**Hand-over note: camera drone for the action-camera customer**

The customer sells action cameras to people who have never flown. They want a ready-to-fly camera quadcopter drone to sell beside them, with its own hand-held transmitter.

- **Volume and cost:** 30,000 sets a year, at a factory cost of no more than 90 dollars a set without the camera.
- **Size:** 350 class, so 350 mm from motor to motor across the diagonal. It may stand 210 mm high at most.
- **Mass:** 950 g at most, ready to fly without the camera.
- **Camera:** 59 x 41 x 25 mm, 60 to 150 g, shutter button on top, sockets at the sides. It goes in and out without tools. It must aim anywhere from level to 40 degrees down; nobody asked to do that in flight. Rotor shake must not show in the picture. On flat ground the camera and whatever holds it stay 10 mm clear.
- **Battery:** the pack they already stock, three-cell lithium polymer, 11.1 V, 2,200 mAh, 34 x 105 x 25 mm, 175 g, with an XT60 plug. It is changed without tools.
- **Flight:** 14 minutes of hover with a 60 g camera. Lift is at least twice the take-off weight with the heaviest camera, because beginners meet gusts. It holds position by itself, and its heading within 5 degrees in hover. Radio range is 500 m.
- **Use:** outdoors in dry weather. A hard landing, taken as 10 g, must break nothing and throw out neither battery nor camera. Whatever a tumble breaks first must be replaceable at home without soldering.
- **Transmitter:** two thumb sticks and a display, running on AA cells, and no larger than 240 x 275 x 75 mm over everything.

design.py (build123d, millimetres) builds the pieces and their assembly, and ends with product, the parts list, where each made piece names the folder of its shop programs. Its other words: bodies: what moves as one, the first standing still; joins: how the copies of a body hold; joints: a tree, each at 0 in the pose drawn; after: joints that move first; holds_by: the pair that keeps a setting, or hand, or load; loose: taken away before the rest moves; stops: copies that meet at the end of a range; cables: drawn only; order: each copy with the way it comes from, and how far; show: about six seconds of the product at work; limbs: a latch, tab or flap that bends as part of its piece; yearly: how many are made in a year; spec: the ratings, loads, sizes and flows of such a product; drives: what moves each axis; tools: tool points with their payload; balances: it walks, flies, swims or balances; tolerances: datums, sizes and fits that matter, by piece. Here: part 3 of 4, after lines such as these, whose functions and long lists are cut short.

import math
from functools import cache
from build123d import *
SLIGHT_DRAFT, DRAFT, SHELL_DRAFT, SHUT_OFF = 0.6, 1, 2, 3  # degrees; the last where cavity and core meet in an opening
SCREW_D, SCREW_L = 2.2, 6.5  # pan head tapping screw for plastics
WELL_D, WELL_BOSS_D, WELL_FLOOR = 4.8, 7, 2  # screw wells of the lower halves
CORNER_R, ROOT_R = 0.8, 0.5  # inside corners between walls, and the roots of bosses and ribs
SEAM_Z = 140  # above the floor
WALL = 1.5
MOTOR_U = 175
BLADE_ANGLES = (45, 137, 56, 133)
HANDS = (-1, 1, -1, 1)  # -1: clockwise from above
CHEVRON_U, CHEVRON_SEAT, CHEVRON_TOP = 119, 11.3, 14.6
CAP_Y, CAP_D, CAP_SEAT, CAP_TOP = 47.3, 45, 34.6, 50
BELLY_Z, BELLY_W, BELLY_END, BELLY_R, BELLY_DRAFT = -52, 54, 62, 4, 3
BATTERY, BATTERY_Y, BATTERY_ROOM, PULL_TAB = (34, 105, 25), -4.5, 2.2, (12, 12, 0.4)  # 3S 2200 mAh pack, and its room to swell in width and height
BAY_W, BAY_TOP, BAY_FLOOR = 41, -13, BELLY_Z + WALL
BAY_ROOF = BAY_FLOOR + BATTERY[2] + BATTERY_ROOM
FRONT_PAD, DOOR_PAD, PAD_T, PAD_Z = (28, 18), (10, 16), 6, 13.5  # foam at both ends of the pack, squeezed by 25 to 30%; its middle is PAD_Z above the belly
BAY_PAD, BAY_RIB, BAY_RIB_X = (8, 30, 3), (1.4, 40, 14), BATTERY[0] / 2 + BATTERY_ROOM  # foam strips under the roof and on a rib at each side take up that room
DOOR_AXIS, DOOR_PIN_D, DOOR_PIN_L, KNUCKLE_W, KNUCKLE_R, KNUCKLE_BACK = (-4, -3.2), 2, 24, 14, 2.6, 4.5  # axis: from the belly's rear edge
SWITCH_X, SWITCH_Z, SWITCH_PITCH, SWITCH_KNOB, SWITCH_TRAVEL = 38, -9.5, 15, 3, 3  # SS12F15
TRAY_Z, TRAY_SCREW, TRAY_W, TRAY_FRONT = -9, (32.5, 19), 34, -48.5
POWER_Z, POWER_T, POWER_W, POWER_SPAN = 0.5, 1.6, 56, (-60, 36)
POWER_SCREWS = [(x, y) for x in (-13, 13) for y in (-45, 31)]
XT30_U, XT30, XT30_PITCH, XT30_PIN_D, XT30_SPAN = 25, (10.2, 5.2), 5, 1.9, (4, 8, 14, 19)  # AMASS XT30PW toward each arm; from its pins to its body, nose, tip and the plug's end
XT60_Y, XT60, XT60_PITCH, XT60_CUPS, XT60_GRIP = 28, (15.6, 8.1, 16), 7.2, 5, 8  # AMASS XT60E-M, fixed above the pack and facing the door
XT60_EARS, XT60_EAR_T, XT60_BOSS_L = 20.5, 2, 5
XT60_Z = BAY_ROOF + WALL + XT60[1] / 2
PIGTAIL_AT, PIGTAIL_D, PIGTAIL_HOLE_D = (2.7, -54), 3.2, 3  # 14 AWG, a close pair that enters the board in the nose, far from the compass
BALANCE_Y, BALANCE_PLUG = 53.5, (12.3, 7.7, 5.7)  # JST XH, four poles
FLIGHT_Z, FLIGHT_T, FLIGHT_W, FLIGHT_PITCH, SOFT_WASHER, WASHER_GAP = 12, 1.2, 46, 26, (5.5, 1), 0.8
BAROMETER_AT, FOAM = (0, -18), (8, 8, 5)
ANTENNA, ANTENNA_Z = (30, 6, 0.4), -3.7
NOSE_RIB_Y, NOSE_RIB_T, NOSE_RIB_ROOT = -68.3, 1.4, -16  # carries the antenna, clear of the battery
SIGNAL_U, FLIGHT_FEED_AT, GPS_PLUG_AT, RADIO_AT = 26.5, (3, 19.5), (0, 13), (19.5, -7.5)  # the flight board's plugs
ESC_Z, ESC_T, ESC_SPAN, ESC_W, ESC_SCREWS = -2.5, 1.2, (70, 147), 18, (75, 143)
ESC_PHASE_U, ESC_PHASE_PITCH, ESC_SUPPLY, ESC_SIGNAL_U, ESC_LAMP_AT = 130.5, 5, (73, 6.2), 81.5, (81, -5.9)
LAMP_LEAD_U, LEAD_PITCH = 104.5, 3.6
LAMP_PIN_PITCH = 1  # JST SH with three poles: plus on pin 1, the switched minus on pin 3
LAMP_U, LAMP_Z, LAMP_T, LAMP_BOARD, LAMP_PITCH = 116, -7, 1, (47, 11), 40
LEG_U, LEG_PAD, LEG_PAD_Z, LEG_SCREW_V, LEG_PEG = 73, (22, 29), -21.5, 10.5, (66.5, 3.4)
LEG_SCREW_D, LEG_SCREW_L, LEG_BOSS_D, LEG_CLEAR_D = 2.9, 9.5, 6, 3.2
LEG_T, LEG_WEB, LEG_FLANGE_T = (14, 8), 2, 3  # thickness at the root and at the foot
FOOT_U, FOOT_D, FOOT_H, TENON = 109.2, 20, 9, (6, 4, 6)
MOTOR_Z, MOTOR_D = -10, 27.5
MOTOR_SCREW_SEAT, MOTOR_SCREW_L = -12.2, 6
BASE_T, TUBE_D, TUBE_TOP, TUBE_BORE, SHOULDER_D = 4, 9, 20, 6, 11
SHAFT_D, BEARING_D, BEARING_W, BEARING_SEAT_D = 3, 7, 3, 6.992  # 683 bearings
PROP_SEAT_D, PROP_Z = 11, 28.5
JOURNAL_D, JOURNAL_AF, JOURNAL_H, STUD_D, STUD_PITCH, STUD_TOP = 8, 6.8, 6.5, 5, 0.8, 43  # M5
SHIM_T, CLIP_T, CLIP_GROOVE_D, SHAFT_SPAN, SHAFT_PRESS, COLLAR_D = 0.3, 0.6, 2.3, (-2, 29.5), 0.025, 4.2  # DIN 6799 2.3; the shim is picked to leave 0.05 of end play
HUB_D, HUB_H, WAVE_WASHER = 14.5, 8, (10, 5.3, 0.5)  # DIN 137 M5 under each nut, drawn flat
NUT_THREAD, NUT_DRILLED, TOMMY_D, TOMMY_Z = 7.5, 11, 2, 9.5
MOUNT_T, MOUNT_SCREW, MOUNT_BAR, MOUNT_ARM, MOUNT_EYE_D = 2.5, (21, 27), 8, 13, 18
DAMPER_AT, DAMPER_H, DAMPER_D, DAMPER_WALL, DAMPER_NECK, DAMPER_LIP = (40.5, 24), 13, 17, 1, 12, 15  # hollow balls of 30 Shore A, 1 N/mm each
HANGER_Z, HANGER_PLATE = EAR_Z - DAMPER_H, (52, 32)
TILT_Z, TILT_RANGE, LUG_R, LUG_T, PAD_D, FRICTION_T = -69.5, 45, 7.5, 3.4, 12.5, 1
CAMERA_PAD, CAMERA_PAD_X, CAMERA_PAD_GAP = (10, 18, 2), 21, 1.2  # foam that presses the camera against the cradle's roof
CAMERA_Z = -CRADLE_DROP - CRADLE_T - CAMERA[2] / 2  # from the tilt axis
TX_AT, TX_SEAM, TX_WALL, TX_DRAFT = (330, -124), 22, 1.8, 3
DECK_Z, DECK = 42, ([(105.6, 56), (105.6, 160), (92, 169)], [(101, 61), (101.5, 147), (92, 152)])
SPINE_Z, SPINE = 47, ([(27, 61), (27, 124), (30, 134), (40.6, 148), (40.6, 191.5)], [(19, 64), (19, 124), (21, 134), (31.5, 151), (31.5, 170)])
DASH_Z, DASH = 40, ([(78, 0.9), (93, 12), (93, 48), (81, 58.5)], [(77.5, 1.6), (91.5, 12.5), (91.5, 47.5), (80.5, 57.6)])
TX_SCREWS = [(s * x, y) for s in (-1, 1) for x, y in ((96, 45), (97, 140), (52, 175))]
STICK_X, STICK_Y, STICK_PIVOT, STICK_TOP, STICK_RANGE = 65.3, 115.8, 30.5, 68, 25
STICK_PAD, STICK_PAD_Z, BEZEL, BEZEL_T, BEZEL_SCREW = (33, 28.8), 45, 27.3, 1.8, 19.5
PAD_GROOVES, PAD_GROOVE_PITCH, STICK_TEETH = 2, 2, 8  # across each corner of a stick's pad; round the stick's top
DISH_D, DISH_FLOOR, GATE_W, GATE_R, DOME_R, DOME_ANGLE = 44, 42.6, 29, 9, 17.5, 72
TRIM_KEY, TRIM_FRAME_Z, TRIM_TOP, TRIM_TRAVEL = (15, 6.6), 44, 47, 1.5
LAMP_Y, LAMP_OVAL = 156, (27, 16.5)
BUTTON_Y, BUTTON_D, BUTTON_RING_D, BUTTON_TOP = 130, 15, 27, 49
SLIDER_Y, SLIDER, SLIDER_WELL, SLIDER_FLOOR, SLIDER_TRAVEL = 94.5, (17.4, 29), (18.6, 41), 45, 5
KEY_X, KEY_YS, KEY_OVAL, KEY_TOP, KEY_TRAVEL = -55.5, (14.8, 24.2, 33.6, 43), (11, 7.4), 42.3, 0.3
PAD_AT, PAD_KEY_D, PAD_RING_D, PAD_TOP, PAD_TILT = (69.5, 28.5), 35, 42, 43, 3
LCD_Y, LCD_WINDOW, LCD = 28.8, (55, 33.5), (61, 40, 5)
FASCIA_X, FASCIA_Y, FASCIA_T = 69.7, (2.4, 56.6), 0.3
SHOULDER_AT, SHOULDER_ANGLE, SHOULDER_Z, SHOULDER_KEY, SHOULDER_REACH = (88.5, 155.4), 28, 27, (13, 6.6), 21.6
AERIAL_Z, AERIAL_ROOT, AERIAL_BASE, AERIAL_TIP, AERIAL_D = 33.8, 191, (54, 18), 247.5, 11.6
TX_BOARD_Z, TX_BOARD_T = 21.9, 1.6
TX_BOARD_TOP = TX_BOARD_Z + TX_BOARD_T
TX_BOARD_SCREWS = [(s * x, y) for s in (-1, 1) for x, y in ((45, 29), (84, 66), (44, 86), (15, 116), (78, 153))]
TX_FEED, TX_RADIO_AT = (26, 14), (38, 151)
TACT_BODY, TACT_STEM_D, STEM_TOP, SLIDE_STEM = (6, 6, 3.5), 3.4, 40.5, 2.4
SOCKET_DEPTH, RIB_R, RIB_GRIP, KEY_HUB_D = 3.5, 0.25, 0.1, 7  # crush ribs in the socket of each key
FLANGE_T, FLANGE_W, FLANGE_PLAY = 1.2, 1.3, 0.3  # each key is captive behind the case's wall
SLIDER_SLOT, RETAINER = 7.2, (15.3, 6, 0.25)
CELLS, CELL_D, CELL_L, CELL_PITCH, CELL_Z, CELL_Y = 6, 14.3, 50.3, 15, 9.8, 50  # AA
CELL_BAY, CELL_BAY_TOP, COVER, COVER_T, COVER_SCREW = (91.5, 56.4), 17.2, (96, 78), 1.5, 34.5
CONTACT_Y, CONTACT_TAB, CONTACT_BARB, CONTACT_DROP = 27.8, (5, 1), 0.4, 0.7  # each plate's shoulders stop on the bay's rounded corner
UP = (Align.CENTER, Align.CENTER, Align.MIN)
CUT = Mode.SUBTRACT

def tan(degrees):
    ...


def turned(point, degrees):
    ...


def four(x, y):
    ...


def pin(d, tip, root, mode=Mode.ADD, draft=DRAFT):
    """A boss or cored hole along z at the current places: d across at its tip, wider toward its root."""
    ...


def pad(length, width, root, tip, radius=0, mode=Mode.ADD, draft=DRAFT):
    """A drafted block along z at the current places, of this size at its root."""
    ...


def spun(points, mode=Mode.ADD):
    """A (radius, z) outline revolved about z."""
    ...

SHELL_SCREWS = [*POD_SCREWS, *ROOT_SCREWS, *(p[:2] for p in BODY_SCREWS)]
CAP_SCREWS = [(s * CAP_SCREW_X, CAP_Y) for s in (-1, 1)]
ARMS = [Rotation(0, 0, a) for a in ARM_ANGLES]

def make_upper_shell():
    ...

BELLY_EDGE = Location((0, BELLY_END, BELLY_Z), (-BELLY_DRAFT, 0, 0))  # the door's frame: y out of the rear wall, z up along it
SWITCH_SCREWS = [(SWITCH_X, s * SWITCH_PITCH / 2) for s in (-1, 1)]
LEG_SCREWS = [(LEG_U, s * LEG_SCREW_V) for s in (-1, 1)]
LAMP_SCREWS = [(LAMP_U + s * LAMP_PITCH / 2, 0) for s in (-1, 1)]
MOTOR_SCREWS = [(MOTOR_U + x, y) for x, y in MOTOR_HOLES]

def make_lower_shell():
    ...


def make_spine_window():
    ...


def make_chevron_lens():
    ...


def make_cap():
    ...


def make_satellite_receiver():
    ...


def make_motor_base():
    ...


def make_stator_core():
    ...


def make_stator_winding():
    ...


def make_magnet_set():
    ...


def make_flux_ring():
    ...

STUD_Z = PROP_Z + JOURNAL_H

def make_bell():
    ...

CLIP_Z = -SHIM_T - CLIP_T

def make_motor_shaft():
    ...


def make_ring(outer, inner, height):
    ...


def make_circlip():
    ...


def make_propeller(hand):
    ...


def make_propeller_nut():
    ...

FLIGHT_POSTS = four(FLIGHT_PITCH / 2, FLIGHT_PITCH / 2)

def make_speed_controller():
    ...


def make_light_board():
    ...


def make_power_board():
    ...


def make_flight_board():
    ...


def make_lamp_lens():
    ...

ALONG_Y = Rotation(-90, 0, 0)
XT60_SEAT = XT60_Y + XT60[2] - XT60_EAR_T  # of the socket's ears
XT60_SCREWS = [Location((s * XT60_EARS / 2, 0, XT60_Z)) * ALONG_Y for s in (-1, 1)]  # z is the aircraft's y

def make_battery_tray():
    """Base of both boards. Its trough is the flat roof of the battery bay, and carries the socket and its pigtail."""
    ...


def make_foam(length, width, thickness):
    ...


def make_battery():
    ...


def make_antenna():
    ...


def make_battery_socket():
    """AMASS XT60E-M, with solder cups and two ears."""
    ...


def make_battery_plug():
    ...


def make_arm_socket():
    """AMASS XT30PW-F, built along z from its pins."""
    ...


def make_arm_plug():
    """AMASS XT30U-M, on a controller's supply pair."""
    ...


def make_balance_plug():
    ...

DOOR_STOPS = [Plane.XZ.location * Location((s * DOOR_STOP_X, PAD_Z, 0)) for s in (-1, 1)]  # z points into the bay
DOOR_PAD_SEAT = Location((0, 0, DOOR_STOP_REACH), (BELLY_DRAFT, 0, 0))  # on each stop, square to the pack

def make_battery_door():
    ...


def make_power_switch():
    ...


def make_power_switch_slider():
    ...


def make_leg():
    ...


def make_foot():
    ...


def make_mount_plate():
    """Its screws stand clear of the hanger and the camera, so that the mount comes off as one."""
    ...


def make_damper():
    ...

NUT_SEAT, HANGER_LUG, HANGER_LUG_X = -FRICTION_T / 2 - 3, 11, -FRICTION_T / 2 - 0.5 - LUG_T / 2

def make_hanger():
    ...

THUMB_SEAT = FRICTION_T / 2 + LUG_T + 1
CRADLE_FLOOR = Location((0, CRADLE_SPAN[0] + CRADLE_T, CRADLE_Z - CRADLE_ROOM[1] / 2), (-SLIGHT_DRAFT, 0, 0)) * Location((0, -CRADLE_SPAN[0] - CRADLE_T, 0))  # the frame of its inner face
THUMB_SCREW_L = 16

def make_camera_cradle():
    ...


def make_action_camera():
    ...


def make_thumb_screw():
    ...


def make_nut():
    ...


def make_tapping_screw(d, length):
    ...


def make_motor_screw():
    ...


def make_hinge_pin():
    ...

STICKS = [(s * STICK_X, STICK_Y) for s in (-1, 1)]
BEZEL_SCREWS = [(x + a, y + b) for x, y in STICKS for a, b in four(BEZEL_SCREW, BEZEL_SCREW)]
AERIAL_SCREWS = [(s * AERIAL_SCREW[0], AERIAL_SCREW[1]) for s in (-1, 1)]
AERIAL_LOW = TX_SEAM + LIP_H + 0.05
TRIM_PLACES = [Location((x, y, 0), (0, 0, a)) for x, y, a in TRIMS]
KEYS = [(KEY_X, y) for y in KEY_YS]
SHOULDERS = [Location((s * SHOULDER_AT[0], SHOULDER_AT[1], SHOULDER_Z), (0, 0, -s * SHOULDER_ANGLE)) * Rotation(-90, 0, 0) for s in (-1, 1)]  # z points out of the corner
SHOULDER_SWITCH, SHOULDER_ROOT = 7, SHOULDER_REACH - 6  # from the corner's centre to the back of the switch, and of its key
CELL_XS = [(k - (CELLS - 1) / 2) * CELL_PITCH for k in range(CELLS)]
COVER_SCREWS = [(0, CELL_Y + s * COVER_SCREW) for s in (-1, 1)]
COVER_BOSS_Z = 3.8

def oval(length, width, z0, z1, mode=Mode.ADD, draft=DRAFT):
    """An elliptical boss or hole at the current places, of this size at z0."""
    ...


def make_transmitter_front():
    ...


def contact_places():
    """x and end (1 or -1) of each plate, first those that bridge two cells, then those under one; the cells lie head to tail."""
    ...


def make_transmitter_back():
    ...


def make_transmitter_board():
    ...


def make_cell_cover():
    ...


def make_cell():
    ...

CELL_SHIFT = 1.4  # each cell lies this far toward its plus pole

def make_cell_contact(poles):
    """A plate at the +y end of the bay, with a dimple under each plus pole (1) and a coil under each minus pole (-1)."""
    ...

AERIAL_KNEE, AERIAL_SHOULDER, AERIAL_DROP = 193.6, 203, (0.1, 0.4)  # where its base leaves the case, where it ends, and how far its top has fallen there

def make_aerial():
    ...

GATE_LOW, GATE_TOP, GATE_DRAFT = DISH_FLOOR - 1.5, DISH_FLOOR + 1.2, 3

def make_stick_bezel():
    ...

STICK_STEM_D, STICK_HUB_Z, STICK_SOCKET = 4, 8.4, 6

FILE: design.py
GATE_EDGE = (GATE_W / 2 + (GATE_TOP - GATE_LOW) * tan(GATE_DRAFT), GATE_TOP - STICK_PIVOT)
STICK_COLLAR = turned(GATE_EDGE, STICK_RANGE)  # radius and height at which the stick meets the gate at the end of its tilt


def stem_socket(size, mouth, floor, square=False):
    """A socket along z whose four crush ribs grip a stem of this size."""
    with BuildSketch(Plane.XY.offset(mouth)) as socket:
        Rectangle(size + 0.1, size + 0.1) if square else Circle(size / 2 + 0.05)
        with PolarLocations(size / 2 - RIB_GRIP + RIB_R, 4):
            Circle(RIB_R, mode=CUT)
    extrude(socket.sketch, floor - mouth, mode=CUT)


def make_stick():
    """Built about its pivot. Its dome is captive under the bezel, and its collar stops on the bezel's gate."""
    top, inner, (collar_r, collar_z) = STICK_TOP - STICK_PIVOT, DOME_R - WALL, STICK_COLLAR
    skirt, core = DOME_R * math.cos(math.radians(DOME_ANGLE)), STICK_STEM_D / 2 - 0.35
    on = lambda radius, r: (r, math.sqrt(radius * radius - r * r))
    with BuildPart() as stick:
        with BuildSketch(Plane.XZ):
            with BuildLine():
                RadiusArc(on(DOME_R, collar_r + 0.07), on(DOME_R, skirt)[::-1], DOME_R)
                Line(on(DOME_R, skirt)[::-1], on(inner, skirt)[::-1])
                RadiusArc(on(inner, skirt)[::-1], on(inner, collar_r - 1.4), -inner)
                Polyline(on(inner, collar_r - 1.4), (collar_r - 1.55, collar_z - 0.9), (3.95, collar_z + 0.2), (3.75, STICK_HUB_Z), (core, STICK_HUB_Z), (core - 0.25, top - 3), (0, top - 3), (0, top - 1),
                         (2.4, top - 1), (3, top), (4, top), (4.4, top - 0.8), (4.9, collar_z + 2.2), (collar_r - 0.03, collar_z + 0.3), on(DOME_R, collar_r + 0.07))
            make_face()
        revolve(axis=Axis.Z)
        with Locations((0, 0, top - 0.8)), PolarLocations(3.5, STICK_TEETH):  # a crown for the thumb
            pad(3, 1, 0, 1, mode=CUT, draft=-20)
        stem_socket(STICK_STEM_D, STICK_HUB_Z, STICK_HUB_Z + STICK_SOCKET)
    return stick.part


def make_gimbal_case(size, pivot):
    """The case of a two-axis unit, about its pivot; size is 1 for a stick's."""
    with BuildPart() as unit:
        with Locations((0, 0, -pivot)):
            Box(16 * size, 16 * size, pivot + 3 * size, align=UP)
            with Locations((9.5 * size, 0), Location((0, 9.5 * size, 0), (0, 0, 90))):  # potentiometers or contacts
                Box(3 * size, 9.5 * size, pivot + 3 * size, align=UP)
        Box(11.2 * size, 13 * size, 10 * size, mode=CUT)
        Cylinder(1.25 * size + 0.03, 15 * size, rotation=(0, 90, 0), mode=CUT)
    return unit.part


def make_gimbal_yoke(size):
    with BuildPart() as yoke:
        Box(11 * size, 10 * size, 3.4 * size)
        Cylinder(1.25 * size, 14.8 * size, rotation=(0, 90, 0))
        Box(7.6 * size, 6 * size, 4 * size, mode=CUT)
        Cylinder(size + 0.03, 11 * size, rotation=(90, 0, 0), mode=CUT)
    return yoke.part


def make_gimbal_lever(size, top, square=False):
    with BuildPart() as lever:
        Cylinder(size, 9.6 * size, rotation=(90, 0, 0))
        Cylinder(2 * size, 5.8 * size, rotation=(90, 0, 0))
        Box(SLIDE_STEM, SLIDE_STEM, top, align=UP) if square else Cylinder(STICK_STEM_D / 2, top, align=UP)
    return lever.part


def stem_hub(roof, square=False, d=KEY_HUB_D):
    """A key's hub, down from its roof, with the socket that is pressed on its switch's stem."""
    stem = SLIDE_STEM if square else TACT_STEM_D
    pin(d, STEM_TOP - SOCKET_DEPTH, roof + 0.2)
    stem_socket(stem, STEM_TOP - SOCKET_DEPTH, STEM_TOP, square)
    pin(stem - 0.8, roof, STEM_TOP, CUT)


TRIM_LOW, CENTRE_LOW, OVAL_LOW = (face - TX_WALL - FLANGE_PLAY - FLANGE_T for face in (DECK_Z, SPINE_Z, DASH_Z))
PAD_LOW = OVAL_LOW - 1  # its flange rises so far as it tilts
RETAINER_Z = SLIDER_FLOOR - 1.5 - FLANGE_PLAY - RETAINER[2]


def make_trim_key():
    with BuildPart() as key:
        pad(*TRIM_KEY, TRIM_LOW + FLANGE_T, TRIM_TOP, 1)
        pad(TRIM_KEY[0] + 2 * (TRIM_TRAVEL + FLANGE_W), TRIM_KEY[1] + 2 * FLANGE_W, TRIM_LOW, TRIM_LOW + FLANGE_T, 1.5)
        with Locations((0, 0, TRIM_TOP)), GridLocations(3, 0, 3, 1):  # grooves for the thumb
            Box(1.2, TRIM_KEY[1], 0.7, mode=CUT)
        with Locations((-4.7, 0), (4.7, 0)):
            pad(3, TRIM_KEY[1] - 2.6, TRIM_LOW, TRIM_TOP - 1.6, 0.5, CUT)
        stem_hub(TRIM_TOP - 1.8, True, TRIM_KEY[1] - 0.8)
    return key.part


def make_power_slider():
    low = SLIDER_FLOOR + 0.2
    with BuildPart() as slider:
        pad(*SLIDER, low, low + 2.6, 1.5)
        chamfer(slider.faces().sort_by(Axis.Z)[-1].edges(), 1)
        with Locations((0, 7)), GridLocations(0, 2.4, 1, 3):
            pad(9, 1.2, low + 2.5, low + 3.2, draft=10)
        stem_hub(low, True, RETAINER[1] - 2 * (RETAINER_Z - STEM_TOP + SOCKET_DEPTH) * tan(DRAFT))
    return slider.part


def make_centre_key():
    with BuildPart() as key:
        r, low, shoulder = BUTTON_D / 2, CENTRE_LOW, CENTRE_LOW + FLANGE_T
        spun([(0, BUTTON_TOP), (r - 4, BUTTON_TOP - 0.15), (r - 1, BUTTON_TOP - 0.8), (r - 0.1, BUTTON_TOP - 1.6), (r, shoulder), (r + FLANGE_W, shoulder), (r + FLANGE_W, low),
              (r - 1.3, low), (r - 1.5, BUTTON_TOP - 2.3), (0, BUTTON_TOP - 1.8)])
        stem_hub(BUTTON_TOP - 2)
    return key.part


def make_oval_key():
    with BuildPart() as key:
        oval(KEY_OVAL[0] + 2 * FLANGE_W, KEY_OVAL[1] + FLANGE_W, OVAL_LOW, OVAL_LOW + FLANGE_T)
        oval(*KEY_OVAL, OVAL_LOW + FLANGE_T, KEY_TOP - 0.6)
        oval(KEY_OVAL[0] - 0.15, KEY_OVAL[1] - 0.15, KEY_TOP - 0.6, KEY_TOP, draft=50)
        stem_socket(TACT_STEM_D, OVAL_LOW, STEM_TOP)
    return key.part


def make_round_pad():
    with BuildPart() as key:
        r, low, top, rim = PAD_KEY_D / 2, PAD_LOW, PAD_TOP, PAD_KEY_D / 2 + FLANGE_W + 0.5
        spun([(0, top), (5.2, top - 0.1), (5.6, top - 0.6), (6.4, top - 0.6), (6.8, top - 0.2), (r - 2, top), (r - 0.1, top - 1), (r, low + FLANGE_T), (rim, low + FLANGE_T), (rim, low),
              (r - 1.4, low), (r - 1.6, top - 2), (0, top - 2)])
        stem_hub(top - 2, True)
        rings = key.edges().filter_by(GeomType.CIRCLE)
        fillet([e for e in rings.filter_by_position(Axis.Z, top - 2.01, top - 1.99) if e.radius > SLIDE_STEM], CORNER_R)
        fillet(rings.filter_by_position(Axis.Z, low + FLANGE_T - 0.01, low + FLANGE_T + 0.01).sort_by(SortBy.RADIUS)[0], CORNER_R)
        with Locations((0, 0, top)), PolarLocations(12.5, 4, 45):
            Box(12, 1, 1.2, mode=CUT)
    return key.part


def make_shoulder_key():
    """Built along z from the centre of the case's corner."""
    with BuildPart() as key:
        root = SHOULDER_ROOT
        pad(*SHOULDER_KEY, root, SHOULDER_REACH, 1.5)
        chamfer(key.faces().sort_by(Axis.Z)[-1].edges().filter_by(Axis.Y), 0.8)
        pad(8, SHOULDER_KEY[1] + 2 * FLANGE_W, root, root + FLANGE_T - 0.1, 0.8)
        with Locations((-4, 0), (4, 0)):
            pad(2.2, SHOULDER_KEY[1] - 2.6, root, SHOULDER_REACH - 1.6, 0.5, CUT)
        stem_socket(TACT_STEM_D, root, root + SOCKET_DEPTH)
    return key.part


def make_indicator_lens():
    with BuildPart() as lens:
        under = SPINE_Z - TX_WALL
        oval(LAMP_OVAL[0] + 3, LAMP_OVAL[1] + 3, under, under - 1.1)
        oval(*LAMP_OVAL, under, SPINE_Z)
        oval(LAMP_OVAL[0] - 0.1, LAMP_OVAL[1] - 0.1, SPINE_Z, SPINE_Z + 0.6, draft=75)
        oval(LAMP_OVAL[0] - 3, LAMP_OVAL[1] - 3, under - 1.1, SPINE_Z - 1.1, CUT, 5)
    return lens.part


def fascia_plan():
    with BuildSketch() as plan:
        with Locations((0, sum(FASCIA_Y) / 2)):
            RectangleRounded(2 * FASCIA_X, FASCIA_Y[1] - FASCIA_Y[0], 3)
        with Locations((0, LCD_Y)):
            RectangleRounded(LCD_WINDOW[0] + 1.6, LCD_WINDOW[1] + 1.6, 1, mode=CUT)
        with Locations((KEY_X, sum(KEY_YS) / len(KEY_YS))):
            RectangleRounded(KEY_OVAL[0] + 1.6, KEY_YS[-1] - KEY_YS[0] + KEY_OVAL[1] + 1.6, 5, mode=CUT)
        with Locations(PAD_AT):
            Circle(PAD_RING_D / 2 + 0.2, mode=CUT)
    return plan.sketch


def make_fascia():
    with BuildPart() as fascia:
        extrude(fascia_plan(), FASCIA_T)
    return fascia.part


LCD_Z = DASH_Z - TX_WALL - 0.4 - LCD[2]


def make_display():
    with BuildPart() as display:
        with Locations((0, 0, LCD_Z)):
            Box(*LCD, align=UP)
        with Locations((0, LCD[1] / 2 - 2, TX_BOARD_TOP), (0, 2 - LCD[1] / 2, TX_BOARD_TOP)):  # header and spacer
            Box(15, 2.5, LCD_Z - TX_BOARD_TOP, align=UP)
    return display.part


def make_tact_switch():
    with BuildPart() as switch:
        Box(*TACT_BODY, align=UP)
        with Locations((0, 0, 1)):
            Cylinder(TACT_STEM_D / 2 + 0.05, TACT_BODY[2], align=UP, mode=CUT)
    return switch.part


def make_side_switch():
    with BuildPart() as switch:
        add(make_tact_switch())
        with Locations((0, SHOULDER_Z - TX_BOARD_TOP, TACT_BODY[2])):  # its bracket stands on the board
            Box(7, 1, 6.5, align=(Align.CENTER, Align.MAX, Align.MAX))
    return switch.part


def make_tact_stem(top):
    with BuildPart() as stem:
        pin(TACT_STEM_D, top, 1 + KEY_TRAVEL, draft=0)
    return stem.part


def make_slide_switch(travel):
    with BuildPart() as switch:
        Box(travel + 9, 5.6, 5, align=UP)
        with Locations((0, 0, 1)):
            Box(travel + 5, SLIDE_STEM + 0.1, 4, align=UP, mode=CUT)
    return switch.part


def make_slide_stem():
    with BuildPart() as stem:
        with Locations((0, 0, 1.05)):
            Box(5, SLIDE_STEM, 3.9, align=UP)
            Box(SLIDE_STEM, SLIDE_STEM, STEM_TOP - TX_BOARD_TOP - 1.05, align=UP)
    return stem.part


PAD_PIVOT, PAD_UNIT = 4, 0.6


# ---- Where everything stands
AIR = Location((0, 0, SEAM_Z))
ARM = [AIR * turn for turn in ARMS]
MOTOR = [arm * Location((MOTOR_U, 0, MOTOR_Z)) for arm in ARM]
ROTOR = [Location(motor.position, (0, 0, angle)) for motor, angle in zip(MOTOR, BLADE_ANGLES)]
CLOCKWISE, ANTICLOCKWISE = ([r for r, hand in zip(ROTOR, HANDS) if hand == h] for h in (-1, 1))
TILT = AIR * Location((0, 0, TILT_Z))
DOOR = AIR * BELLY_EDGE
TX = Location((*TX_AT, 0))
FLIP = Rotation(180, 0, 0)
BEARING_ZS = (0, TUBE_TOP - BEARING_W)
SIDEWAYS = Rotation(0, 90, 0)

POWER_TOP, FLIGHT_TOP, ESC_TOP = POWER_Z + POWER_T, FLIGHT_Z + FLIGHT_T, ESC_Z + ESC_T
XT30_Z = POWER_TOP + XT30[1] / 2
ARM_PLUGS = [arm * Location((XT30_U, 0, XT30_Z)) * Plane.YZ.location for arm in ARM]
BATTERY_PLUG = AIR * Location((0, XT60_Y, XT60_Z)) * ALONG_Y
BAY_PADS = [*(AIR * Rotation(0, 0, a) * Location((-BAY_RIB_X, 0, BELLY_Z), (0, 90 - SLIGHT_DRAFT, 0)) * Location((BAY_PAD[0] / 2 + 0.5 - BAY_RIB[2], 0, 0)) for a in (0, 180)), AIR * Location((0, BATTERY_Y, BAY_ROOF)) * FLIP]
NUT_Z = PROP_Z + HUB_H + WAVE_WASHER[2]


def at(frame, places, z, turn=Location()):
    return [frame * Location((*p[:2], z)) * turn for p in places]


def in_arms(places, z, turn=Location()):
    return [place for arm in ARM for place in at(arm, places, z, turn)]


def cell_place(k):
    pole = 1 if k % 2 == 0 else -1
    return TX * Location((CELL_XS[k], CELL_Y + pole * (CELL_SHIFT - CELL_L / 2), CELL_Z), (-90 * pole, 0, 0))


def contact_place(x, end):
    return TX * Location((x, CELL_Y, 0), (0, 0, 0 if end > 0 else 180))


BRIDGES, CELL_ENDS = contact_places()
TACTS = at(TX, [*KEYS, (0, BUTTON_Y)], TX_BOARD_TOP)
SIDE_TACTS = [TX * place * Location((0, 0, SHOULDER_SWITCH)) for place in SHOULDERS]
TRIM_SWITCHES = [TX * place * Location((0, 0, TX_BOARD_TOP)) for place in TRIM_PLACES]
TX_SWITCH = TX * Location((0, SLIDER_Y, TX_BOARD_TOP), (0, 0, 90))
PIVOTS = at(TX, STICKS, STICK_PIVOT)
PAD = TX * Location((*PAD_AT, TX_BOARD_TOP + PAD_PIVOT))
ROOF_FALL = math.degrees(math.atan2(AERIAL_DROP[1] - AERIAL_DROP[0], AERIAL_SHOULDER - WALL - AERIAL_KNEE))
ANTENNAS = [AIR * Location((0, NOSE_RIB_Y + NOSE_RIB_T / 2, NOSE_RIB_ROOT), (SLIGHT_DRAFT - 90, 0, 0)) * Location((0, NOSE_RIB_ROOT - ANTENNA_Z, 0)),
            TX * Location((0, AERIAL_KNEE, AERIAL_LOW + AERIAL_BASE[1] - AERIAL_DROP[0] - WALL), (180 - ROOF_FALL, 0, 0)) * Location((0, -ANTENNA[1] / 2 - 0.4, 0))]

if __name__ == "__main__":
    screw, leg_screw, motor_screw = make_tapping_screw(SCREW_D, SCREW_L), make_tapping_screw(LEG_SCREW_D, LEG_SCREW_L), make_motor_screw()
    arm_socket, arm_plug, wave_washer, door_pad, camera_pad = make_arm_socket(), make_arm_plug(), make_ring(*WAVE_WASHER), make_foam(*DOOR_PAD, PAD_T), make_foam(*CAMERA_PAD)
    chevron, lens, light_board, controller = make_chevron_lens(), make_lamp_lens(), make_light_board(), make_speed_controller()
    base, core, winding, magnets, ring, bell, shaft = make_motor_base(), make_stator_core(), make_stator_winding(), make_magnet_set(), make_flux_ring(), make_bell(), make_motor_shaft()
    outer_ring, inner_ring, shim, circlip = make_ring(BEARING_D, 4.6, BEARING_W), make_ring(4.3, SHAFT_D, BEARING_W), make_ring(4.3, SHAFT_D + 0.1, SHIM_T), make_circlip()
    clockwise, anticlockwise, propeller_nut = make_propeller(-1), make_propeller(1), make_propeller_nut()
    leg, foot, damper, soft_washer = make_leg(), make_foot(), make_damper(), make_ring(SOFT_WASHER[0], SCREW_D + 0.2, SOFT_WASHER[1])
    bezel, stick = make_stick_bezel(), make_stick()
    stick_unit, yoke, lever = make_gimbal_case(1, STICK_PIVOT - TX_BOARD_TOP), make_gimbal_yoke(1), make_gimbal_lever(1, STICK_HUB_Z + STICK_SOCKET)
    trim_key, oval_key, shoulder_key = make_trim_key(), make_oval_key(), make_shoulder_key()
    cell, bridge, return_bridge = make_cell(), make_cell_contact((1, -1)), make_cell_contact((-1, 1))
    tact, tact_stem, side_stem = make_tact_switch(), make_tact_stem(STEM_TOP - TX_BOARD_TOP), make_tact_stem(SHOULDER_ROOT + SOCKET_DEPTH - SHOULDER_SWITCH)
    trim_switch, slide_stem = make_slide_switch(2 * TRIM_TRAVEL), make_slide_stem()
    assembly = Compound(children=[
        AIR * make_lower_shell(),  # Lower shell-1
        AIR * make_upper_shell(),  # Upper shell-1
        AIR * make_spine_window(),  # Spine window-1
        AIR * make_cap(),  # Cap-1
        AIR * Location((0, CAP_Y, CAP_SEAT)) * make_satellite_receiver(),  # Satellite receiver-1
        *[place * screw for place in at(AIR, CAP_SCREWS, CAP_SEAT - WALL, FLIP)],  # Cap screw
        *[place * chevron for place in in_arms([(CHEVRON_U, 0)], 0)],  # Chevron lens
        *[place * screw for place in at(AIR, SHELL_SCREWS, -WELL_FLOOR, FLIP)],  # Shell screw
        *[place * base for place in MOTOR],  # Motor base
        *[place * core for place in MOTOR],  # Stator core
        *[place * winding for place in MOTOR],  # Stator winding
        *[place * Location((0, 0, z)) * outer_ring for place in MOTOR for z in BEARING_ZS],  # Bearing outer ring
        *[place * Location((0, 0, z)) * inner_ring for place in MOTOR for z in BEARING_ZS],  # Bearing inner ring
        *[place * motor_screw for place in in_arms(MOTOR_SCREWS, MOTOR_SCREW_SEAT, FLIP)],  # Motor screw
        *[place * shaft for place in ROTOR],  # Motor shaft
        *[place * Location((0, 0, -SHIM_T)) * shim for place in ROTOR],  # Shim washer
        *[place * Location((0, 0, CLIP_Z)) * circlip for place in ROTOR],  # Circlip
        *[place * ring for place in ROTOR],  # Flux ring
        *[place * magnets for place in ROTOR],  # Rotor magnets
        *[place * bell for place in CLOCKWISE],  # Bell CW
        *[place * bell for place in ANTICLOCKWISE],  # Bell CCW
        *[place * Location((0, 0, PROP_Z)) * clockwise for place in CLOCKWISE],  # Propeller CW
        *[place * Location((0, 0, PROP_Z)) * anticlockwise for place in ANTICLOCKWISE],  # Propeller CCW
        *[place * Location((0, 0, PROP_Z + HUB_H)) * wave_washer for place in ROTOR],  # Wave washer
        *[place * Location((0, 0, NUT_Z)) * propeller_nut for place in CLOCKWISE],  # Black nut
        *[place * Location((0, 0, NUT_Z)) * propeller_nut for place in ANTICLOCKWISE],  # Bright nut
        *[place * lens for place in in_arms([(LAMP_U, 0)], 0)],  # Lamp lens
        *[place * light_board for place in in_arms([(LAMP_U, 0)], LAMP_Z + LAMP_T, FLIP)],  # Light board
        *[place * screw for place in in_arms(LAMP_SCREWS, LAMP_Z + LAMP_T)],  # Light board screw
        *[place * controller for place in in_arms([(0, 0)], ESC_Z)],  # Speed controller
        *[place * screw for place in in_arms([(u, 0) for u in ESC_SCREWS], ESC_Z + ESC_T)],  # Controller screw
        AIR * Location((SWITCH_X, 0, SWITCH_Z)) * make_power_switch(),  # Power switch-1
        AIR * Location((SWITCH_X, -SWITCH_TRAVEL / 2, SWITCH_Z)) * make_power_switch_slider(),  # Power switch slider-1
        *[place * screw for place in at(AIR, SWITCH_SCREWS, SWITCH_Z + 0.5)],  # Switch screw
        AIR * make_battery_tray(),  # Battery tray-1
        *[place * screw for place in at(AIR, four(*TRAY_SCREW), TRAY_Z + WALL)],  # Tray screw
        AIR * Location((0, 0, POWER_Z)) * make_power_board(),  # Power board-1
        *[place * arm_socket for place in ARM_PLUGS],  # Arm socket
        *[place * arm_plug for place in ARM_PLUGS],  # Arm plug
        BATTERY_PLUG * make_battery_socket(),  # Battery socket-1
        *[AIR * place * Location((0, 0, XT60_SEAT + XT60_EAR_T)) * screw for place in XT60_SCREWS],  # Socket screw
        *[place * screw for place in at(AIR, POWER_SCREWS, POWER_Z + POWER_T)],  # Power board screw
        *[place * soft_washer for place in at(AIR, FLIGHT_POSTS, FLIGHT_Z - (SOFT_WASHER[1] + WASHER_GAP) / 2)],  # Soft washer
        AIR * Location((0, 0, FLIGHT_Z)) * make_flight_board(),  # Flight board-1
        *[place * screw for place in at(AIR, FLIGHT_POSTS, FLIGHT_Z + FLIGHT_T)],  # Flight board screw
        AIR * Location((*BAROMETER_AT, FLIGHT_Z + FLIGHT_T)) * make_foam(*FOAM),  # Barometer foam-1
        *[place * make_antenna() for place in ANTENNAS],  # Antenna
        AIR * Rotation(0, 0, 180) * BELLY_EDGE * Plane.XZ.location * Location((0, PAD_Z, WALL)) * make_foam(*FRONT_PAD, PAD_T),  # Front pad-1
        *[place * make_foam(*BAY_PAD) for place in BAY_PADS],  # Bay pad
        AIR * Location((0, BATTERY_Y, BAY_FLOOR)) * make_battery(),  # Battery-1
        BATTERY_PLUG * make_battery_plug(),  # Battery plug-1
        AIR * Location((0, BALANCE_Y, BAY_FLOOR)) * make_balance_plug(),  # Balance plug-1
        DOOR * make_battery_door(),  # Battery door-1
        *[DOOR * place * DOOR_PAD_SEAT * door_pad for place in DOOR_STOPS],  # Door pad
        DOOR * Location((-DOOR_PIN_L / 2, *DOOR_AXIS)) * SIDEWAYS * make_hinge_pin(),  # Hinge pin-1
        *[place * leg for place in ARM],  # Leg
        *[place * leg_screw for place in in_arms(LEG_SCREWS, LEG_PAD_Z - LEG_FLANGE_T, FLIP)],  # Leg screw
        *[place * foot for place in in_arms([(FOOT_U, 0)], -SEAM_Z)],  # Foot
        AIR * Location((0, 0, BELLY_Z - MOUNT_T)) * make_mount_plate(),  # Mount plate-1
        *[place * screw for place in at(AIR, four(*MOUNT_SCREW), BELLY_Z - MOUNT_T, FLIP)],  # Mount screw
        *[place * damper for place in at(AIR, four(*DAMPER_AT), HANGER_Z + DAMPER_H / 2)],  # Damper
        TILT * make_hanger(),  # Hanger-1
        TILT * Location((-FRICTION_T / 2, 0, 0)) * SIDEWAYS * make_ring(PAD_D, 5.3, FRICTION_T),  # Friction washer-1
        TILT * Location((NUT_SEAT, 0, 0)) * Rotation(0, 0, 180) * Plane.YZ.location * make_nut(),  # Tilt nut-1
        TILT * Location((THUMB_SEAT, 0, 0)) * SIDEWAYS * make_thumb_screw(),  # Thumb screw-1
        TILT * make_camera_cradle(),  # Camera cradle-1
        *[TILT * CRADLE_FLOOR * Location((s * CAMERA_PAD_X, 0, 0)) * camera_pad for s in (-1, 1)],  # Camera pad
        TILT * Location((0, 0, CAMERA_Z)) * make_action_camera(),  # Action camera-1
        TX * make_transmitter_back(),  # Transmitter back-1
        TX * make_transmitter_front(),  # Transmitter front-1
        *[place * screw for place in at(TX, TX_SCREWS, TX_SEAM - WELL_FLOOR, FLIP)],  # Case screw
        TX * make_aerial(),  # Aerial-1
        *[place * screw for place in at(TX, AERIAL_SCREWS, AERIAL_LOW + 0.05, FLIP)],  # Aerial screw
        TX * Location((0, 0, DASH_Z)) * make_fascia(),  # Fascia-1
        TX * Location((0, LAMP_Y, 0)) * make_indicator_lens(),  # Indicator lens-1
        TX * Location((0, 0, TX_BOARD_Z)) * make_transmitter_board(),  # Transmitter board-1
        *[place * screw for place in at(TX, TX_BOARD_SCREWS, TX_BOARD_Z, FLIP)],  # Transmitter board screw
        TX * Location((0, LCD_Y, 0)) * make_display(),  # Display-1
        *[place * bezel for place in at(TX, STICKS, 0)],  # Stick bezel
        *[place * screw for place in at(TX, BEZEL_SCREWS, STICK_PAD_Z + BEZEL_T)],  # Bezel screw
        *[place * stick_unit for place in PIVOTS],  # Stick unit
        *[place * yoke for place in PIVOTS],  # Stick yoke
        *[place * lever for place in PIVOTS],  # Stick lever
        *[place * stick for place in PIVOTS],  # Stick
        *[place * trim_switch for place in TRIM_SWITCHES],  # Trim switch
        *[place * slide_stem for place in TRIM_SWITCHES],  # Trim switch stem
        *[TX * place * trim_key for place in TRIM_PLACES],  # Trim key
        TX_SWITCH * Location((SLIDER_TRAVEL / 2, 0, 0)) * make_slide_switch(SLIDER_TRAVEL),  # Transmitter switch-1
        TX_SWITCH * slide_stem,  # Transmitter switch stem-1
        TX * Location((0, SLIDER_Y, 0)) * make_power_slider(),  # Power slider-1
        TX * Location((0, SLIDER_Y, RETAINER_Z)) * make_ring(RETAINER[0], RETAINER[1] - 0.04, RETAINER[2]),  # Slider retainer-1
        *[place * tact for place in TACTS],  # Tact switch
        *[place * tact_stem for place in TACTS],  # Tact switch stem
        *[place * oval_key for place in at(TX, KEYS, 0)],  # Oval key
        TX * Location((0, BUTTON_Y, 0)) * make_centre_key(),  # Centre key-1
        *[place * make_side_switch() for place in SIDE_TACTS],  # Side switch
        *[place * side_stem for place in SIDE_TACTS],  # Side switch stem
        *[TX * place * shoulder_key for place in SHOULDERS],  # Shoulder key
        PAD * make_gimbal_case(PAD_UNIT, PAD_PIVOT),  # Pad switch-1
        PAD * make_gimbal_yoke(PAD_UNIT),  # Pad switch yoke-1
        PAD * make_gimbal_lever(PAD_UNIT, STEM_TOP - TX_BOARD_TOP - PAD_PIVOT, True),  # Pad switch stem-1
        TX * Location((*PAD_AT, 0)) * make_round_pad(),  # Round pad-1
        *[contact_place(*place) * bridge for place in BRIDGES[::2]],  # Cell bridge
        *[contact_place(*place) * return_bridge for place in BRIDGES[1::2]],  # Return bridge
        contact_place(*CELL_ENDS[0]) * make_cell_contact((-1,)),  # Minus contact-1
        contact_place(*CELL_ENDS[1]) * make_cell_contact((1,)),  # Plus contact-1
        *[cell_place(k) * cell for k in range(CELLS)],  # Cell
        TX * make_cell_cover(),  # Cell cover-1
        *[place * screw for place in at(TX, COVER_SCREWS, COVER_BOSS_Z - 1.6, FLIP)],  # Cover screw
    ])


# ---- The product
def copies(name, count, first=1):
    return [f"{name}-{k}" for k in range(first, first + count)]


def point(frame, *xyz):
    return list((frame * Location(xyz)).position)


def way(frame, *xyz):
    return list((frame * Location(xyz)).position - frame.position)


def put(names, direction=(0, 0, 1), travel=40, **more):
    return {"put": [names] if isinstance(names, str) else names, "from": list(direction), "travel": travel, **more}


def made(folder, material, finish, **more):
    return {"folder": folder, "material": material, "finish": finish, **more}


def bought(name, finish, material, grams, **more):
    return {"bought": name, "finish": finish, "material": material, "grams": grams, **more}


def cable(d, colour, frame, points, first=None, last=None, body="airframe", ways=()):
    """A lead through points of a frame; first and last are the directions at its ends, and ways those at other points, by their number."""
    p = [Vector(q) for q in points]
    smooth = [first or p[1] - p[0], *((b - a).normalized() + (c - b).normalized() for a, b, c in zip(p, p[1:], p[2:])), last or p[-1] - p[-2]]
    ways = [dict(ways).get(k, w) for k, w in enumerate(smooth)]
    return {"d": d, "finish": f"{colour} plastic", "through": [[body, point(frame, *q), way(frame, *Vector(w).normalized())] for q, w in zip(p, ways)]}


WHITE, BLACK = "white plastic", "black plastic"
UPWARD, DOWNWARD = (0, 0, 1), (0, 0, -1)
ROTORS = range(1, 5)
BELLS, PROPELLERS, NUTS = ([f"{names[hand > 0]}-{k // 2 + 1}" for k, hand in enumerate(HANDS)] for names in (("Bell CW", "Bell CCW"), ("Propeller CW", "Propeller CCW"), ("Black nut", "Bright nut")))
STUD = {"male": True, "d": STUD_D, "pitch": STUD_PITCH, "from": [0, 0, STUD_TOP], "to": [0, 0, STUD_Z + 1]}
NUT_BORE = {"male": False, "d": STUD_D, "pitch": STUD_PITCH, "from": [0, 0, 0], "to": [0, 0, NUT_THREAD]}
SCREW_NAMES = ["Cap", "Shell", "Light board", "Controller", "Switch", "Tray", "Socket", "Power board", "Flight board", "Mount", "Case", "Aerial", "Transmitter board", "Bezel", "Cover"]
# joint, cap, stem, switch, place, axis in that place, range
CONTROLS = [
    *[(f"trim {k + 1}", f"Trim key-{k + 1}", f"Trim switch stem-{k + 1}", f"Trim switch-{k + 1}", place, (1, 0, 0), (-TRIM_TRAVEL, TRIM_TRAVEL)) for k, place in enumerate(TRIM_SWITCHES)],
    ("transmitter on", "Power slider-1", "Transmitter switch stem-1", "Transmitter switch-1", TX_SWITCH, (1, 0, 0), (0, SLIDER_TRAVEL)),
    *[(f"key {k + 1}", cap, f"Tact switch stem-{k + 1}", f"Tact switch-{k + 1}", place, DOWNWARD, (0, KEY_TRAVEL)) for k, (cap, place) in enumerate(zip([*copies("Oval key", 4), "Centre key-1"], TACTS))],
    *[(f"shoulder key {k + 1}", f"Shoulder key-{k + 1}", f"Side switch stem-{k + 1}", f"Side switch-{k + 1}", place, DOWNWARD, (0, KEY_TRAVEL)) for k, place in enumerate(SIDE_TACTS)],
]
# joint, cap, stem, unit, pivot, tilt, yoke
LEVERS = [
    *[(name, f"Stick-{k + 1}", f"Stick lever-{k + 1}", f"Stick unit-{k + 1}", PIVOTS[k], STICK_RANGE, f"Stick yoke-{k + 1}") for k, name in enumerate(("left stick", "right stick"))],
    ("round pad", "Round pad-1", "Pad switch stem-1", "Pad switch-1", PAD, PAD_TILT, "Pad switch yoke-1"),
]
CONTACTS = [*copies("Cell bridge", 3), *copies("Return bridge", 2), "Minus contact-1", "Plus contact-1"]
LATCHES = (("left latch", -1), ("right latch", 1))
TRANSMITTER = {
    "transmitter": ["Transmitter back-1", "Transmitter front-1", "Aerial-1", "Antenna-2", "Fascia-1", "Indicator lens-1", "Transmitter board-1", "Display-1", "Cell cover-1", *CONTACTS, *copies("Cell", CELLS),
                    *copies("Case screw", len(TX_SCREWS)), *copies("Transmitter board screw", len(TX_BOARD_SCREWS)), *copies("Stick bezel", 2), *copies("Bezel screw", 8), *copies("Cover screw", 2), *copies("Aerial screw", 2),
                    *(control[3] for control in CONTROLS + LEVERS)],
    **{f"{name} yoke": [yoke] for name, *_, yoke in LEVERS},
    **{name: [cap, stem, *(["Slider retainer-1"] if cap == "Power slider-1" else [])] for name, cap, stem, *_ in CONTROLS + LEVERS},
}


def rotor_copies(k):
    return [BELLS[k - 1], PROPELLERS[k - 1], NUTS[k - 1], *(f"{n}-{k}" for n in ("Motor shaft", "Shim washer", "Circlip", "Flux ring", "Rotor magnets", "Wave washer")), *copies("Bearing inner ring", 2, 2 * k - 1)]


def motor_joins(k):
    bearings = (2 * k - 1, 2 * k)
    return [[f"Stator core-{k}", f"Motor base-{k}", "glue"], [f"Flux ring-{k}", BELLS[k - 1], "glue"], [f"Rotor magnets-{k}", f"Flux ring-{k}", "glue"], [f"Motor shaft-{k}", BELLS[k - 1], "press"],
            [f"Circlip-{k}", f"Motor shaft-{k}", "snap"], *([f"Bearing outer ring-{b}", f"Motor base-{k}", "press"] for b in bearings),
            *([f"Bearing inner ring-{b}", f"Motor shaft-{k}", "press"] for b in bearings)]  # a push fit, size on size: balls, collar and circlip locate the inner rings


def motor_steps(k):
    """No press acts through a bearing's balls: the upper bearing goes on the bare shaft, and into the base under a sleeve on its outer ring. The lower one is pressed
    by both rings, with anvils on the shaft's collar and the base, and the bell with the anvil under the shaft's end. The finished motor is balanced with putty.
    Motor, controller and supply plug are soldered together on the bench, and go into the arm as one."""
    lower, upper = ([f"Bearing outer ring-{b}", f"Bearing inner ring-{b}"] for b in (2 * k - 1, 2 * k))
    spindle = {"group": f"spindle {k}", "steps": [{"put": [f"Motor shaft-{k}"]}, put(upper, DOWNWARD, 30)]}
    rotor = {"group": f"rotor {k}", "steps": [{"put": [BELLS[k - 1]]}, *(put(f"{n}-{k}", DOWNWARD) for n in ("Flux ring", "Rotor magnets"))]}
    motor = {"group": f"motor {k}", "steps": [{"put": [f"Motor base-{k}"]}, put(f"@spindle {k}"), put(lower, DOWNWARD, 10), put([f"Stator core-{k}", f"Stator winding-{k}"]), put(f"@rotor {k}"),
                                              put(f"Shim washer-{k}", DOWNWARD, 10), put(f"Circlip-{k}", way(ROTOR[k - 1], -1, 0, 0), 20)]}
    return [spindle, rotor, motor, put([f"@motor {k}", f"Speed controller-{k}"])]


def arm_cables(arm, hand):
    """On the clockwise arms the two outer phase wires change pads, which reverses the motor. A heat-shrink sleeve covers the three where they pass the base"""
    plug = XT30_U + XT30_SPAN[3] + 3
    supply = [cable(2, colour, arm, [(plug, s * XT30_PITCH / 2, XT30_Z), (55, s * 4.3, 7.5), (64.5, s * 5.7, 11), (ESC_SUPPLY[0], s * ESC_SUPPLY[1], 2.5), (ESC_SUPPLY[0], s * ESC_SUPPLY[1], ESC_TOP)], (1, 0, 0), DOWNWARD, ways={2: (1, 0, 0), 3: DOWNWARD})
              for s, colour in ((-1, "red"), (1, "black"))]
    under_rim = [(153.5, -4), (156.6, -8.9), (161.6, -11.1), (165.8, -9.4), (MOTOR_U - 7.5, -4.3)]
    arch = lambda s: [(137, s * 4, 5), (146, s * 2.2, 3.6)] if hand > 0 or not s else [(137.5, -s * 2.2, 7.6 + 0.9 * s), (146.5, s * 1.2, 6 + 0.9 * s)]
    phases = [cable(1.5, colour, arm, [(ESC_PHASE_U, hand * s * ESC_PHASE_PITCH, ESC_TOP), *arch(s), *((u, s * 1.55, z) for u, z in under_rim)], UPWARD, UPWARD) for s, colour in ((-1, "red"), (0, "black"), (1, "yellow"))]
    signal = cable(1.4, "orange", arm, [(SIGNAL_U, 0, FLIGHT_TOP), (35, 1.5, 17), (45, 3.4, 14.5), (55, 4, 13), (72, 1, 10), (ESC_SIGNAL_U, 0, ESC_TOP)], (0.8, 0, 1), (0.2, 0, -1))
    pin_u, pin_v = ESC_LAMP_AT
    lamp = [cable(0.9, colour, arm, [(LAMP_LEAD_U, s * LEAD_PITCH / 2, LAMP_Z + LAMP_T), (98.5 - s / 2, s / 2 - 6, -4.3), (93 - s / 4, s / 2 - 11.5, -3.4), (87, s / 2 - 12.6, 2), (83 + s * 0.7, s / 2 - 10, 7), (pin_u + s * LAMP_PIN_PITCH, pin_v, 3),
                                     (pin_u + s * LAMP_PIN_PITCH, pin_v, ESC_TOP)], (-1, -0.8, 0.6), DOWNWARD) for s, colour in ((-1, "red"), (1, "black"))]
    return [*supply, *phases, signal, *lamp]


def battery_cables():
    """The pack's leads turn up into the fixed socket, inside the door; its pigtail runs forward in the tray's trough, and up into the board."""
    face, middle, back = BATTERY_Y + BATTERY[1] / 2, BAY_FLOOR + BATTERY[2] / 2, XT60_Y + XT60[2] + XT60_GRIP + XT60_CUPS
    turn, close, low, poles = (XT60_Z - middle) / 2, PIGTAIL_D / 2 + 0.05, BAY_ROOF + WALL + PIGTAIL_D / 2 + 0.2, ((1, "red"), (-1, "black"))
    pack = [cable(PIGTAIL_D, colour, AIR, [(s * close, face, middle), (s * close, back, middle), (s * 2.4, back + turn, middle + turn), (s * XT60_PITCH / 2, back, XT60_Z)], (0, 1, 0), (0, -1, 0), ways={1: (0, 1, 0)}) for s, colour in poles]
    pigtail = [cable(PIGTAIL_D, colour, AIR, [(s * XT60_PITCH / 2, XT60_Y - XT60_CUPS, XT60_Z), (s * close, 8, low), (s * close, PIGTAIL_AT[1] + 15, low), (s * close, PIGTAIL_AT[1] + 4.4, low + 4.4), (s * 2.4, PIGTAIL_AT[1], low + 15),
                                              (s * PIGTAIL_AT[0], PIGTAIL_AT[1], POWER_Z)], (0, -1, 0), UPWARD, ways={1: (0, -1, 0), 2: (0, -1, 0), 4: UPWARD}) for s, colour in poles]
    plug_y, plug_z = BALANCE_Y + BALANCE_PLUG[1] / 2, BAY_FLOOR + BALANCE_PLUG[2] / 2
    balance = cable(2.4, "white", AIR, [(-5, face, plug_z + 17), (-5, plug_y, plug_z + 17), (-5, plug_y + 8.5, plug_z + 8.5), (-3, plug_y, plug_z)], (0, 1, 0), (0, -1, 0), ways={1: (0, 1, 0)})
    return [*pack, *pigtail, balance]


def cell_cables():
    """A pair long enough to let the case's back lie beside its front; it ends in a JST PH plug under the board."""
    (minus, _), (plus, _) = CELL_ENDS
    lug, (x, y) = (CELL_Y - CONTACT_Y + 0.3, CELL_BAY_TOP + TX_WALL + 0.8), TX_FEED
    runs = [("red", [(plus, *lug), (43, 15, 18.5), (60, 13, 16), (76, 22, 13), (75, 38, 10), (62, 38, 8), (56, 22, 7), (46, y, 7), (x + 6, y, 7.5), (x, y, 14), (x, y, TX_BOARD_Z)]),
            ("black", [(minus, *lug), (-32, 14, 18), (-15, 8.5, 15), (20, 7.5, 13), (55, 7.5, 15), (68, 11, 15), (70, 20, 14), (58, 21, 12.5), (46, 17, 10), (x + 5, y + 2, 7), (x - 2, y, 13), (x - 2, y, TX_BOARD_Z)])]
    return [cable(1.3, colour, TX, points, (0, -1, 0), UPWARD, "transmitter") for colour, points in runs]


product = {
    "name": "Camera quadcopter drone with transmitter",
    "yearly": 30000,
    "pieces": {
        "Lower shell": made("lower_shell", "ABS", WHITE),
        "Upper shell": made("upper_shell", "ABS", WHITE),
        "Spine window": made("spine_window", "PC", BLACK),
        "Cap": made("cap", "ABS", WHITE),
        "Chevron lens": made("chevron_lens", "PC", "dark grey plastic"),
        "Lamp lens": made("lamp_lens", "PC", "clear"),
        "Motor base": made("motor_base", "aluminium 6061-T6", "black anodised"),
        "Motor shaft": made("motor_shaft", "stainless steel 420", "stainless steel"),
        "Flux ring": made("flux_ring", "free-cutting steel 11SMnPb30", "blackened steel"),
        "Bell CW": made("bell_cw", "aluminium 6061-T6", "black anodised", threads=[{**STUD, "left": True}]),
        "Bell CCW": made("bell_ccw", "aluminium 6061-T6", "black anodised", threads=[STUD]),
        "Black nut": made("black_nut", "aluminium 6061-T6", "black anodised", threads=[{**NUT_BORE, "left": True}]),
        "Bright nut": made("bright_nut", "aluminium 6061-T6", "aluminium", threads=[NUT_BORE]),
        "Propeller CW": made("propeller_cw", "PA6", WHITE),
        "Propeller CCW": made("propeller_ccw", "PA6", WHITE),
        "Light board": made("light_board", "FR4", "green plastic"),
        "Speed controller": made("speed_controller", "FR4", "green plastic"),
        "Power board": made("power_board", "FR4", "green plastic"),
        "Flight board": made("flight_board", "FR4", "green plastic"),
        "Battery tray": made("battery_tray", "ABS", WHITE),
        "Battery door": made("battery_door", "ABS", WHITE),
        "Barometer foam": made("barometer_foam", "foam", "black foam"),
        "Front pad": made("front_pad", "foam", "black foam"),
        "Bay pad": made("bay_pad", "foam", "black foam"),
        "Door pad": made("door_pad", "foam", "black foam"),
        "Camera pad": made("camera_pad", "foam", "black foam"),
        "Leg": made("leg", "ABS", WHITE),
        "Foot": made("foot", "TPE", "light grey rubber"),
        "Mount plate": made("mount_plate", "ABS", WHITE),
        "Damper": made("damper", "silicone", "grey rubber"),
        "Hanger": made("hanger", "ABS", WHITE),
        "Camera cradle": made("camera_cradle", "ABS", WHITE),
        "Transmitter back": made("transmitter_back", "ABS", WHITE),
        "Transmitter front": made("transmitter_front", "ABS", WHITE),
        "Transmitter board": made("transmitter_board", "FR4", "green plastic"),
        "Aerial": made("aerial", "ABS", BLACK),
        "Fascia": made("fascia", "PC", BLACK),
        "Indicator lens": made("indicator_lens", "PC", "light grey plastic"),
        "Stick bezel": made("stick_bezel", "ABS", BLACK),
        "Stick": made("stick", "ABS", BLACK),
        "Trim key": made("trim_key", "ABS", BLACK),
        "Power slider": made("power_slider", "ABS", BLACK),
        "Oval key": made("oval_key", "ABS", BLACK),
        "Centre key": made("centre_key", "ABS", BLACK),
        "Shoulder key": made("shoulder_key", "ABS", BLACK),
        "Round pad": made("round_pad", "ABS", BLACK),
        "Cell cover": made("cell_cover", "ABS", WHITE),
        **{f"{name} screw": {"bought": f"TAPPING {SCREW_D}x{SCREW_L}"} for name in SCREW_NAMES},
        "Leg screw": {"bought": f"TAPPING {LEG_SCREW_D}x{LEG_SCREW_L}"},
        "Wave washer": {"bought": "DIN137 M5"},
        "Motor screw": {"bought": f"ISO7380 M3x{MOTOR_SCREW_L} with nylon locking patch"},
        "Bearing outer ring": {"bought": "BEARING 683"},
        "Bearing inner ring": {"bought": "BEARING 683"},
        "Circlip": {"bought": f"DIN6799 {CLIP_GROOVE_D}"},
        "Hinge pin": bought(f"knurled hinge pin {DOOR_PIN_D} x {DOOR_PIN_L}", "zinc steel", "steel", 0.6),
        "Antenna": bought("self-adhesive 2.4 GHz strip antenna 30 x 6 with coaxial lead", "copper", "copper", 0.5),
        "Tilt nut": {"bought": "ISO7040 M5"},
        "Cell": {"bought": "CELL AA"},
        "Shim washer": bought("shim washer 3 x 4.3 x 0.3", "brass", "brass", 0.02),
        "Stator core": bought("wound brushless motor stator 2212, 12 slots, 920 rpm/V, 11.1 V 12 A, sensorless", "dark grey paint", "steel", 14),
        "Stator winding": bought("wound brushless motor stator 2212, 12 slots, 920 rpm/V, 11.1 V 12 A, sensorless", "copper", "copper", 8),
        "Rotor magnets": bought("set of 14 arc magnets N42 in a spacer cage, for a 2212 rotor", "nickel", "neodymium", 8),
        "Battery": bought("lithium polymer battery 3S 11.1 V 2.2 Ah 25C with balance lead and pull tab", "blue plastic", "plastic", 175),
        "Battery plug": bought("XT60 plug, female, 60 A", "yellow plastic", "PA6", 3),
        "Battery socket": bought("XT60E-M panel socket, male, 60 A", "yellow plastic", "PA6", 4),
        "Arm socket": bought("XT30PW-F board socket, 15 A", "yellow plastic", "PA6", 1.2),
        "Arm plug": bought("XT30U-M plug, 15 A", "yellow plastic", "PA6", 0.9),
        "Balance plug": bought("JST XH plug, 4 poles, 3 A", WHITE, "PA6", 0.4),
        "Satellite receiver": bought("GNSS receiver module 25 x 25 with patch antenna and compass, 5 V 45 mA", "beige plastic", "ceramic", 12),
        "Power switch": bought("slide switch SS12F15, 30 V 0.5 A", "steel", "steel", 1),
        "Power switch slider": bought("slide switch SS12F15, 30 V 0.5 A", BLACK, "plastic", 0.2),
        "Soft washer": bought("silicone washer 2.4 x 5.5 x 1", "black rubber", "silicone", 0.03),
        "Friction washer": bought("rubber washer M5 x 12.5 x 1", "black rubber", "rubber", 0.15),

        "Thumb screw": bought(f"thumb screw M5x{THUMB_SCREW_L} with plastic grip", BLACK, "steel", 4, threads=[{"male": True, "d": 5, "pitch": 0.8, "from": [0, 0, 0], "to": [0, 0, -THUMB_SCREW_L]}]),
        "Action camera": bought("4K action camera with its own battery", BLACK, "plastic", 60, prop=True),
        "Display": bought("segment LCD module 61 x 40 with HT1621 driver, 3.3 V", "#55594a plastic", "glass", 18),
        "Stick unit": bought("two-axis joystick unit, 10k potentiometers, centring springs", "steel", "steel", 6),
        "Stick yoke": bought("two-axis joystick unit, 10k potentiometers, centring springs", WHITE, "acetal", 0.5),
        "Stick lever": bought("two-axis joystick unit, 10k potentiometers, centring springs", BLACK, "acetal", 1),
        "Trim switch": bought("slide switch, spring return to centre, 12 V 0.1 A", "steel", "steel", 0.8),
        "Trim switch stem": bought("slide switch, spring return to centre, 12 V 0.1 A", BLACK, "plastic", 0.2),
        "Transmitter switch": bought("slide switch with detents, 30 V 0.5 A", "steel", "steel", 1),
        "Transmitter switch stem": bought("slide switch with detents, 30 V 0.5 A", BLACK, "plastic", 0.2),
        "Slider retainer": bought("push-on retaining clip for a 6 mm stud", "blackened steel", "spring steel", 0.3),
        "Tact switch": bought("tact switch 6 x 6 x 17, 12 V 50 mA", BLACK, "plastic", 0.3),
        "Tact switch stem": bought("tact switch 6 x 6 x 17, 12 V 50 mA", BLACK, "plastic", 0.15),
        "Side switch": bought("right-angle tact switch 6 x 6, 12 V 50 mA", BLACK, "plastic", 0.4),
        "Side switch stem": bought("right-angle tact switch 6 x 6, 12 V 50 mA", BLACK, "plastic", 0.1),
        "Pad switch": bought("four-way navigation switch 10 x 10, 12 V 50 mA", "steel", "steel", 0.8),
        "Pad switch yoke": bought("four-way navigation switch 10 x 10, 12 V 50 mA", WHITE, "plastic", 0.1),
        "Pad switch stem": bought("four-way navigation switch 10 x 10, 12 V 50 mA", BLACK, "plastic", 0.2),
        "Cell bridge": bought("AA battery contact, coil spring and dimple", "nickel", "spring steel", 1.2),
        "Return bridge": bought("AA battery contact, dimple and coil spring", "nickel", "spring steel", 1.2),
        "Minus contact": bought("AA battery contact, coil spring with solder lug", "nickel", "spring steel", 0.7),
        "Plus contact": bought("AA battery contact, dimple with solder lug", "nickel", "spring steel", 0.5),
    },
    "bodies": {
        "airframe": ["Lower shell-1"],
        **{f"rotor {k}": rotor_copies(k) for k in ROTORS},
        "camera": ["Camera cradle-1", "Action camera-1", *copies("Camera pad", 2)],
        "door": ["Battery door-1", *copies("Door pad", 2)],
        "aircraft on": ["Power switch slider-1"],
        **TRANSMITTER,
    },
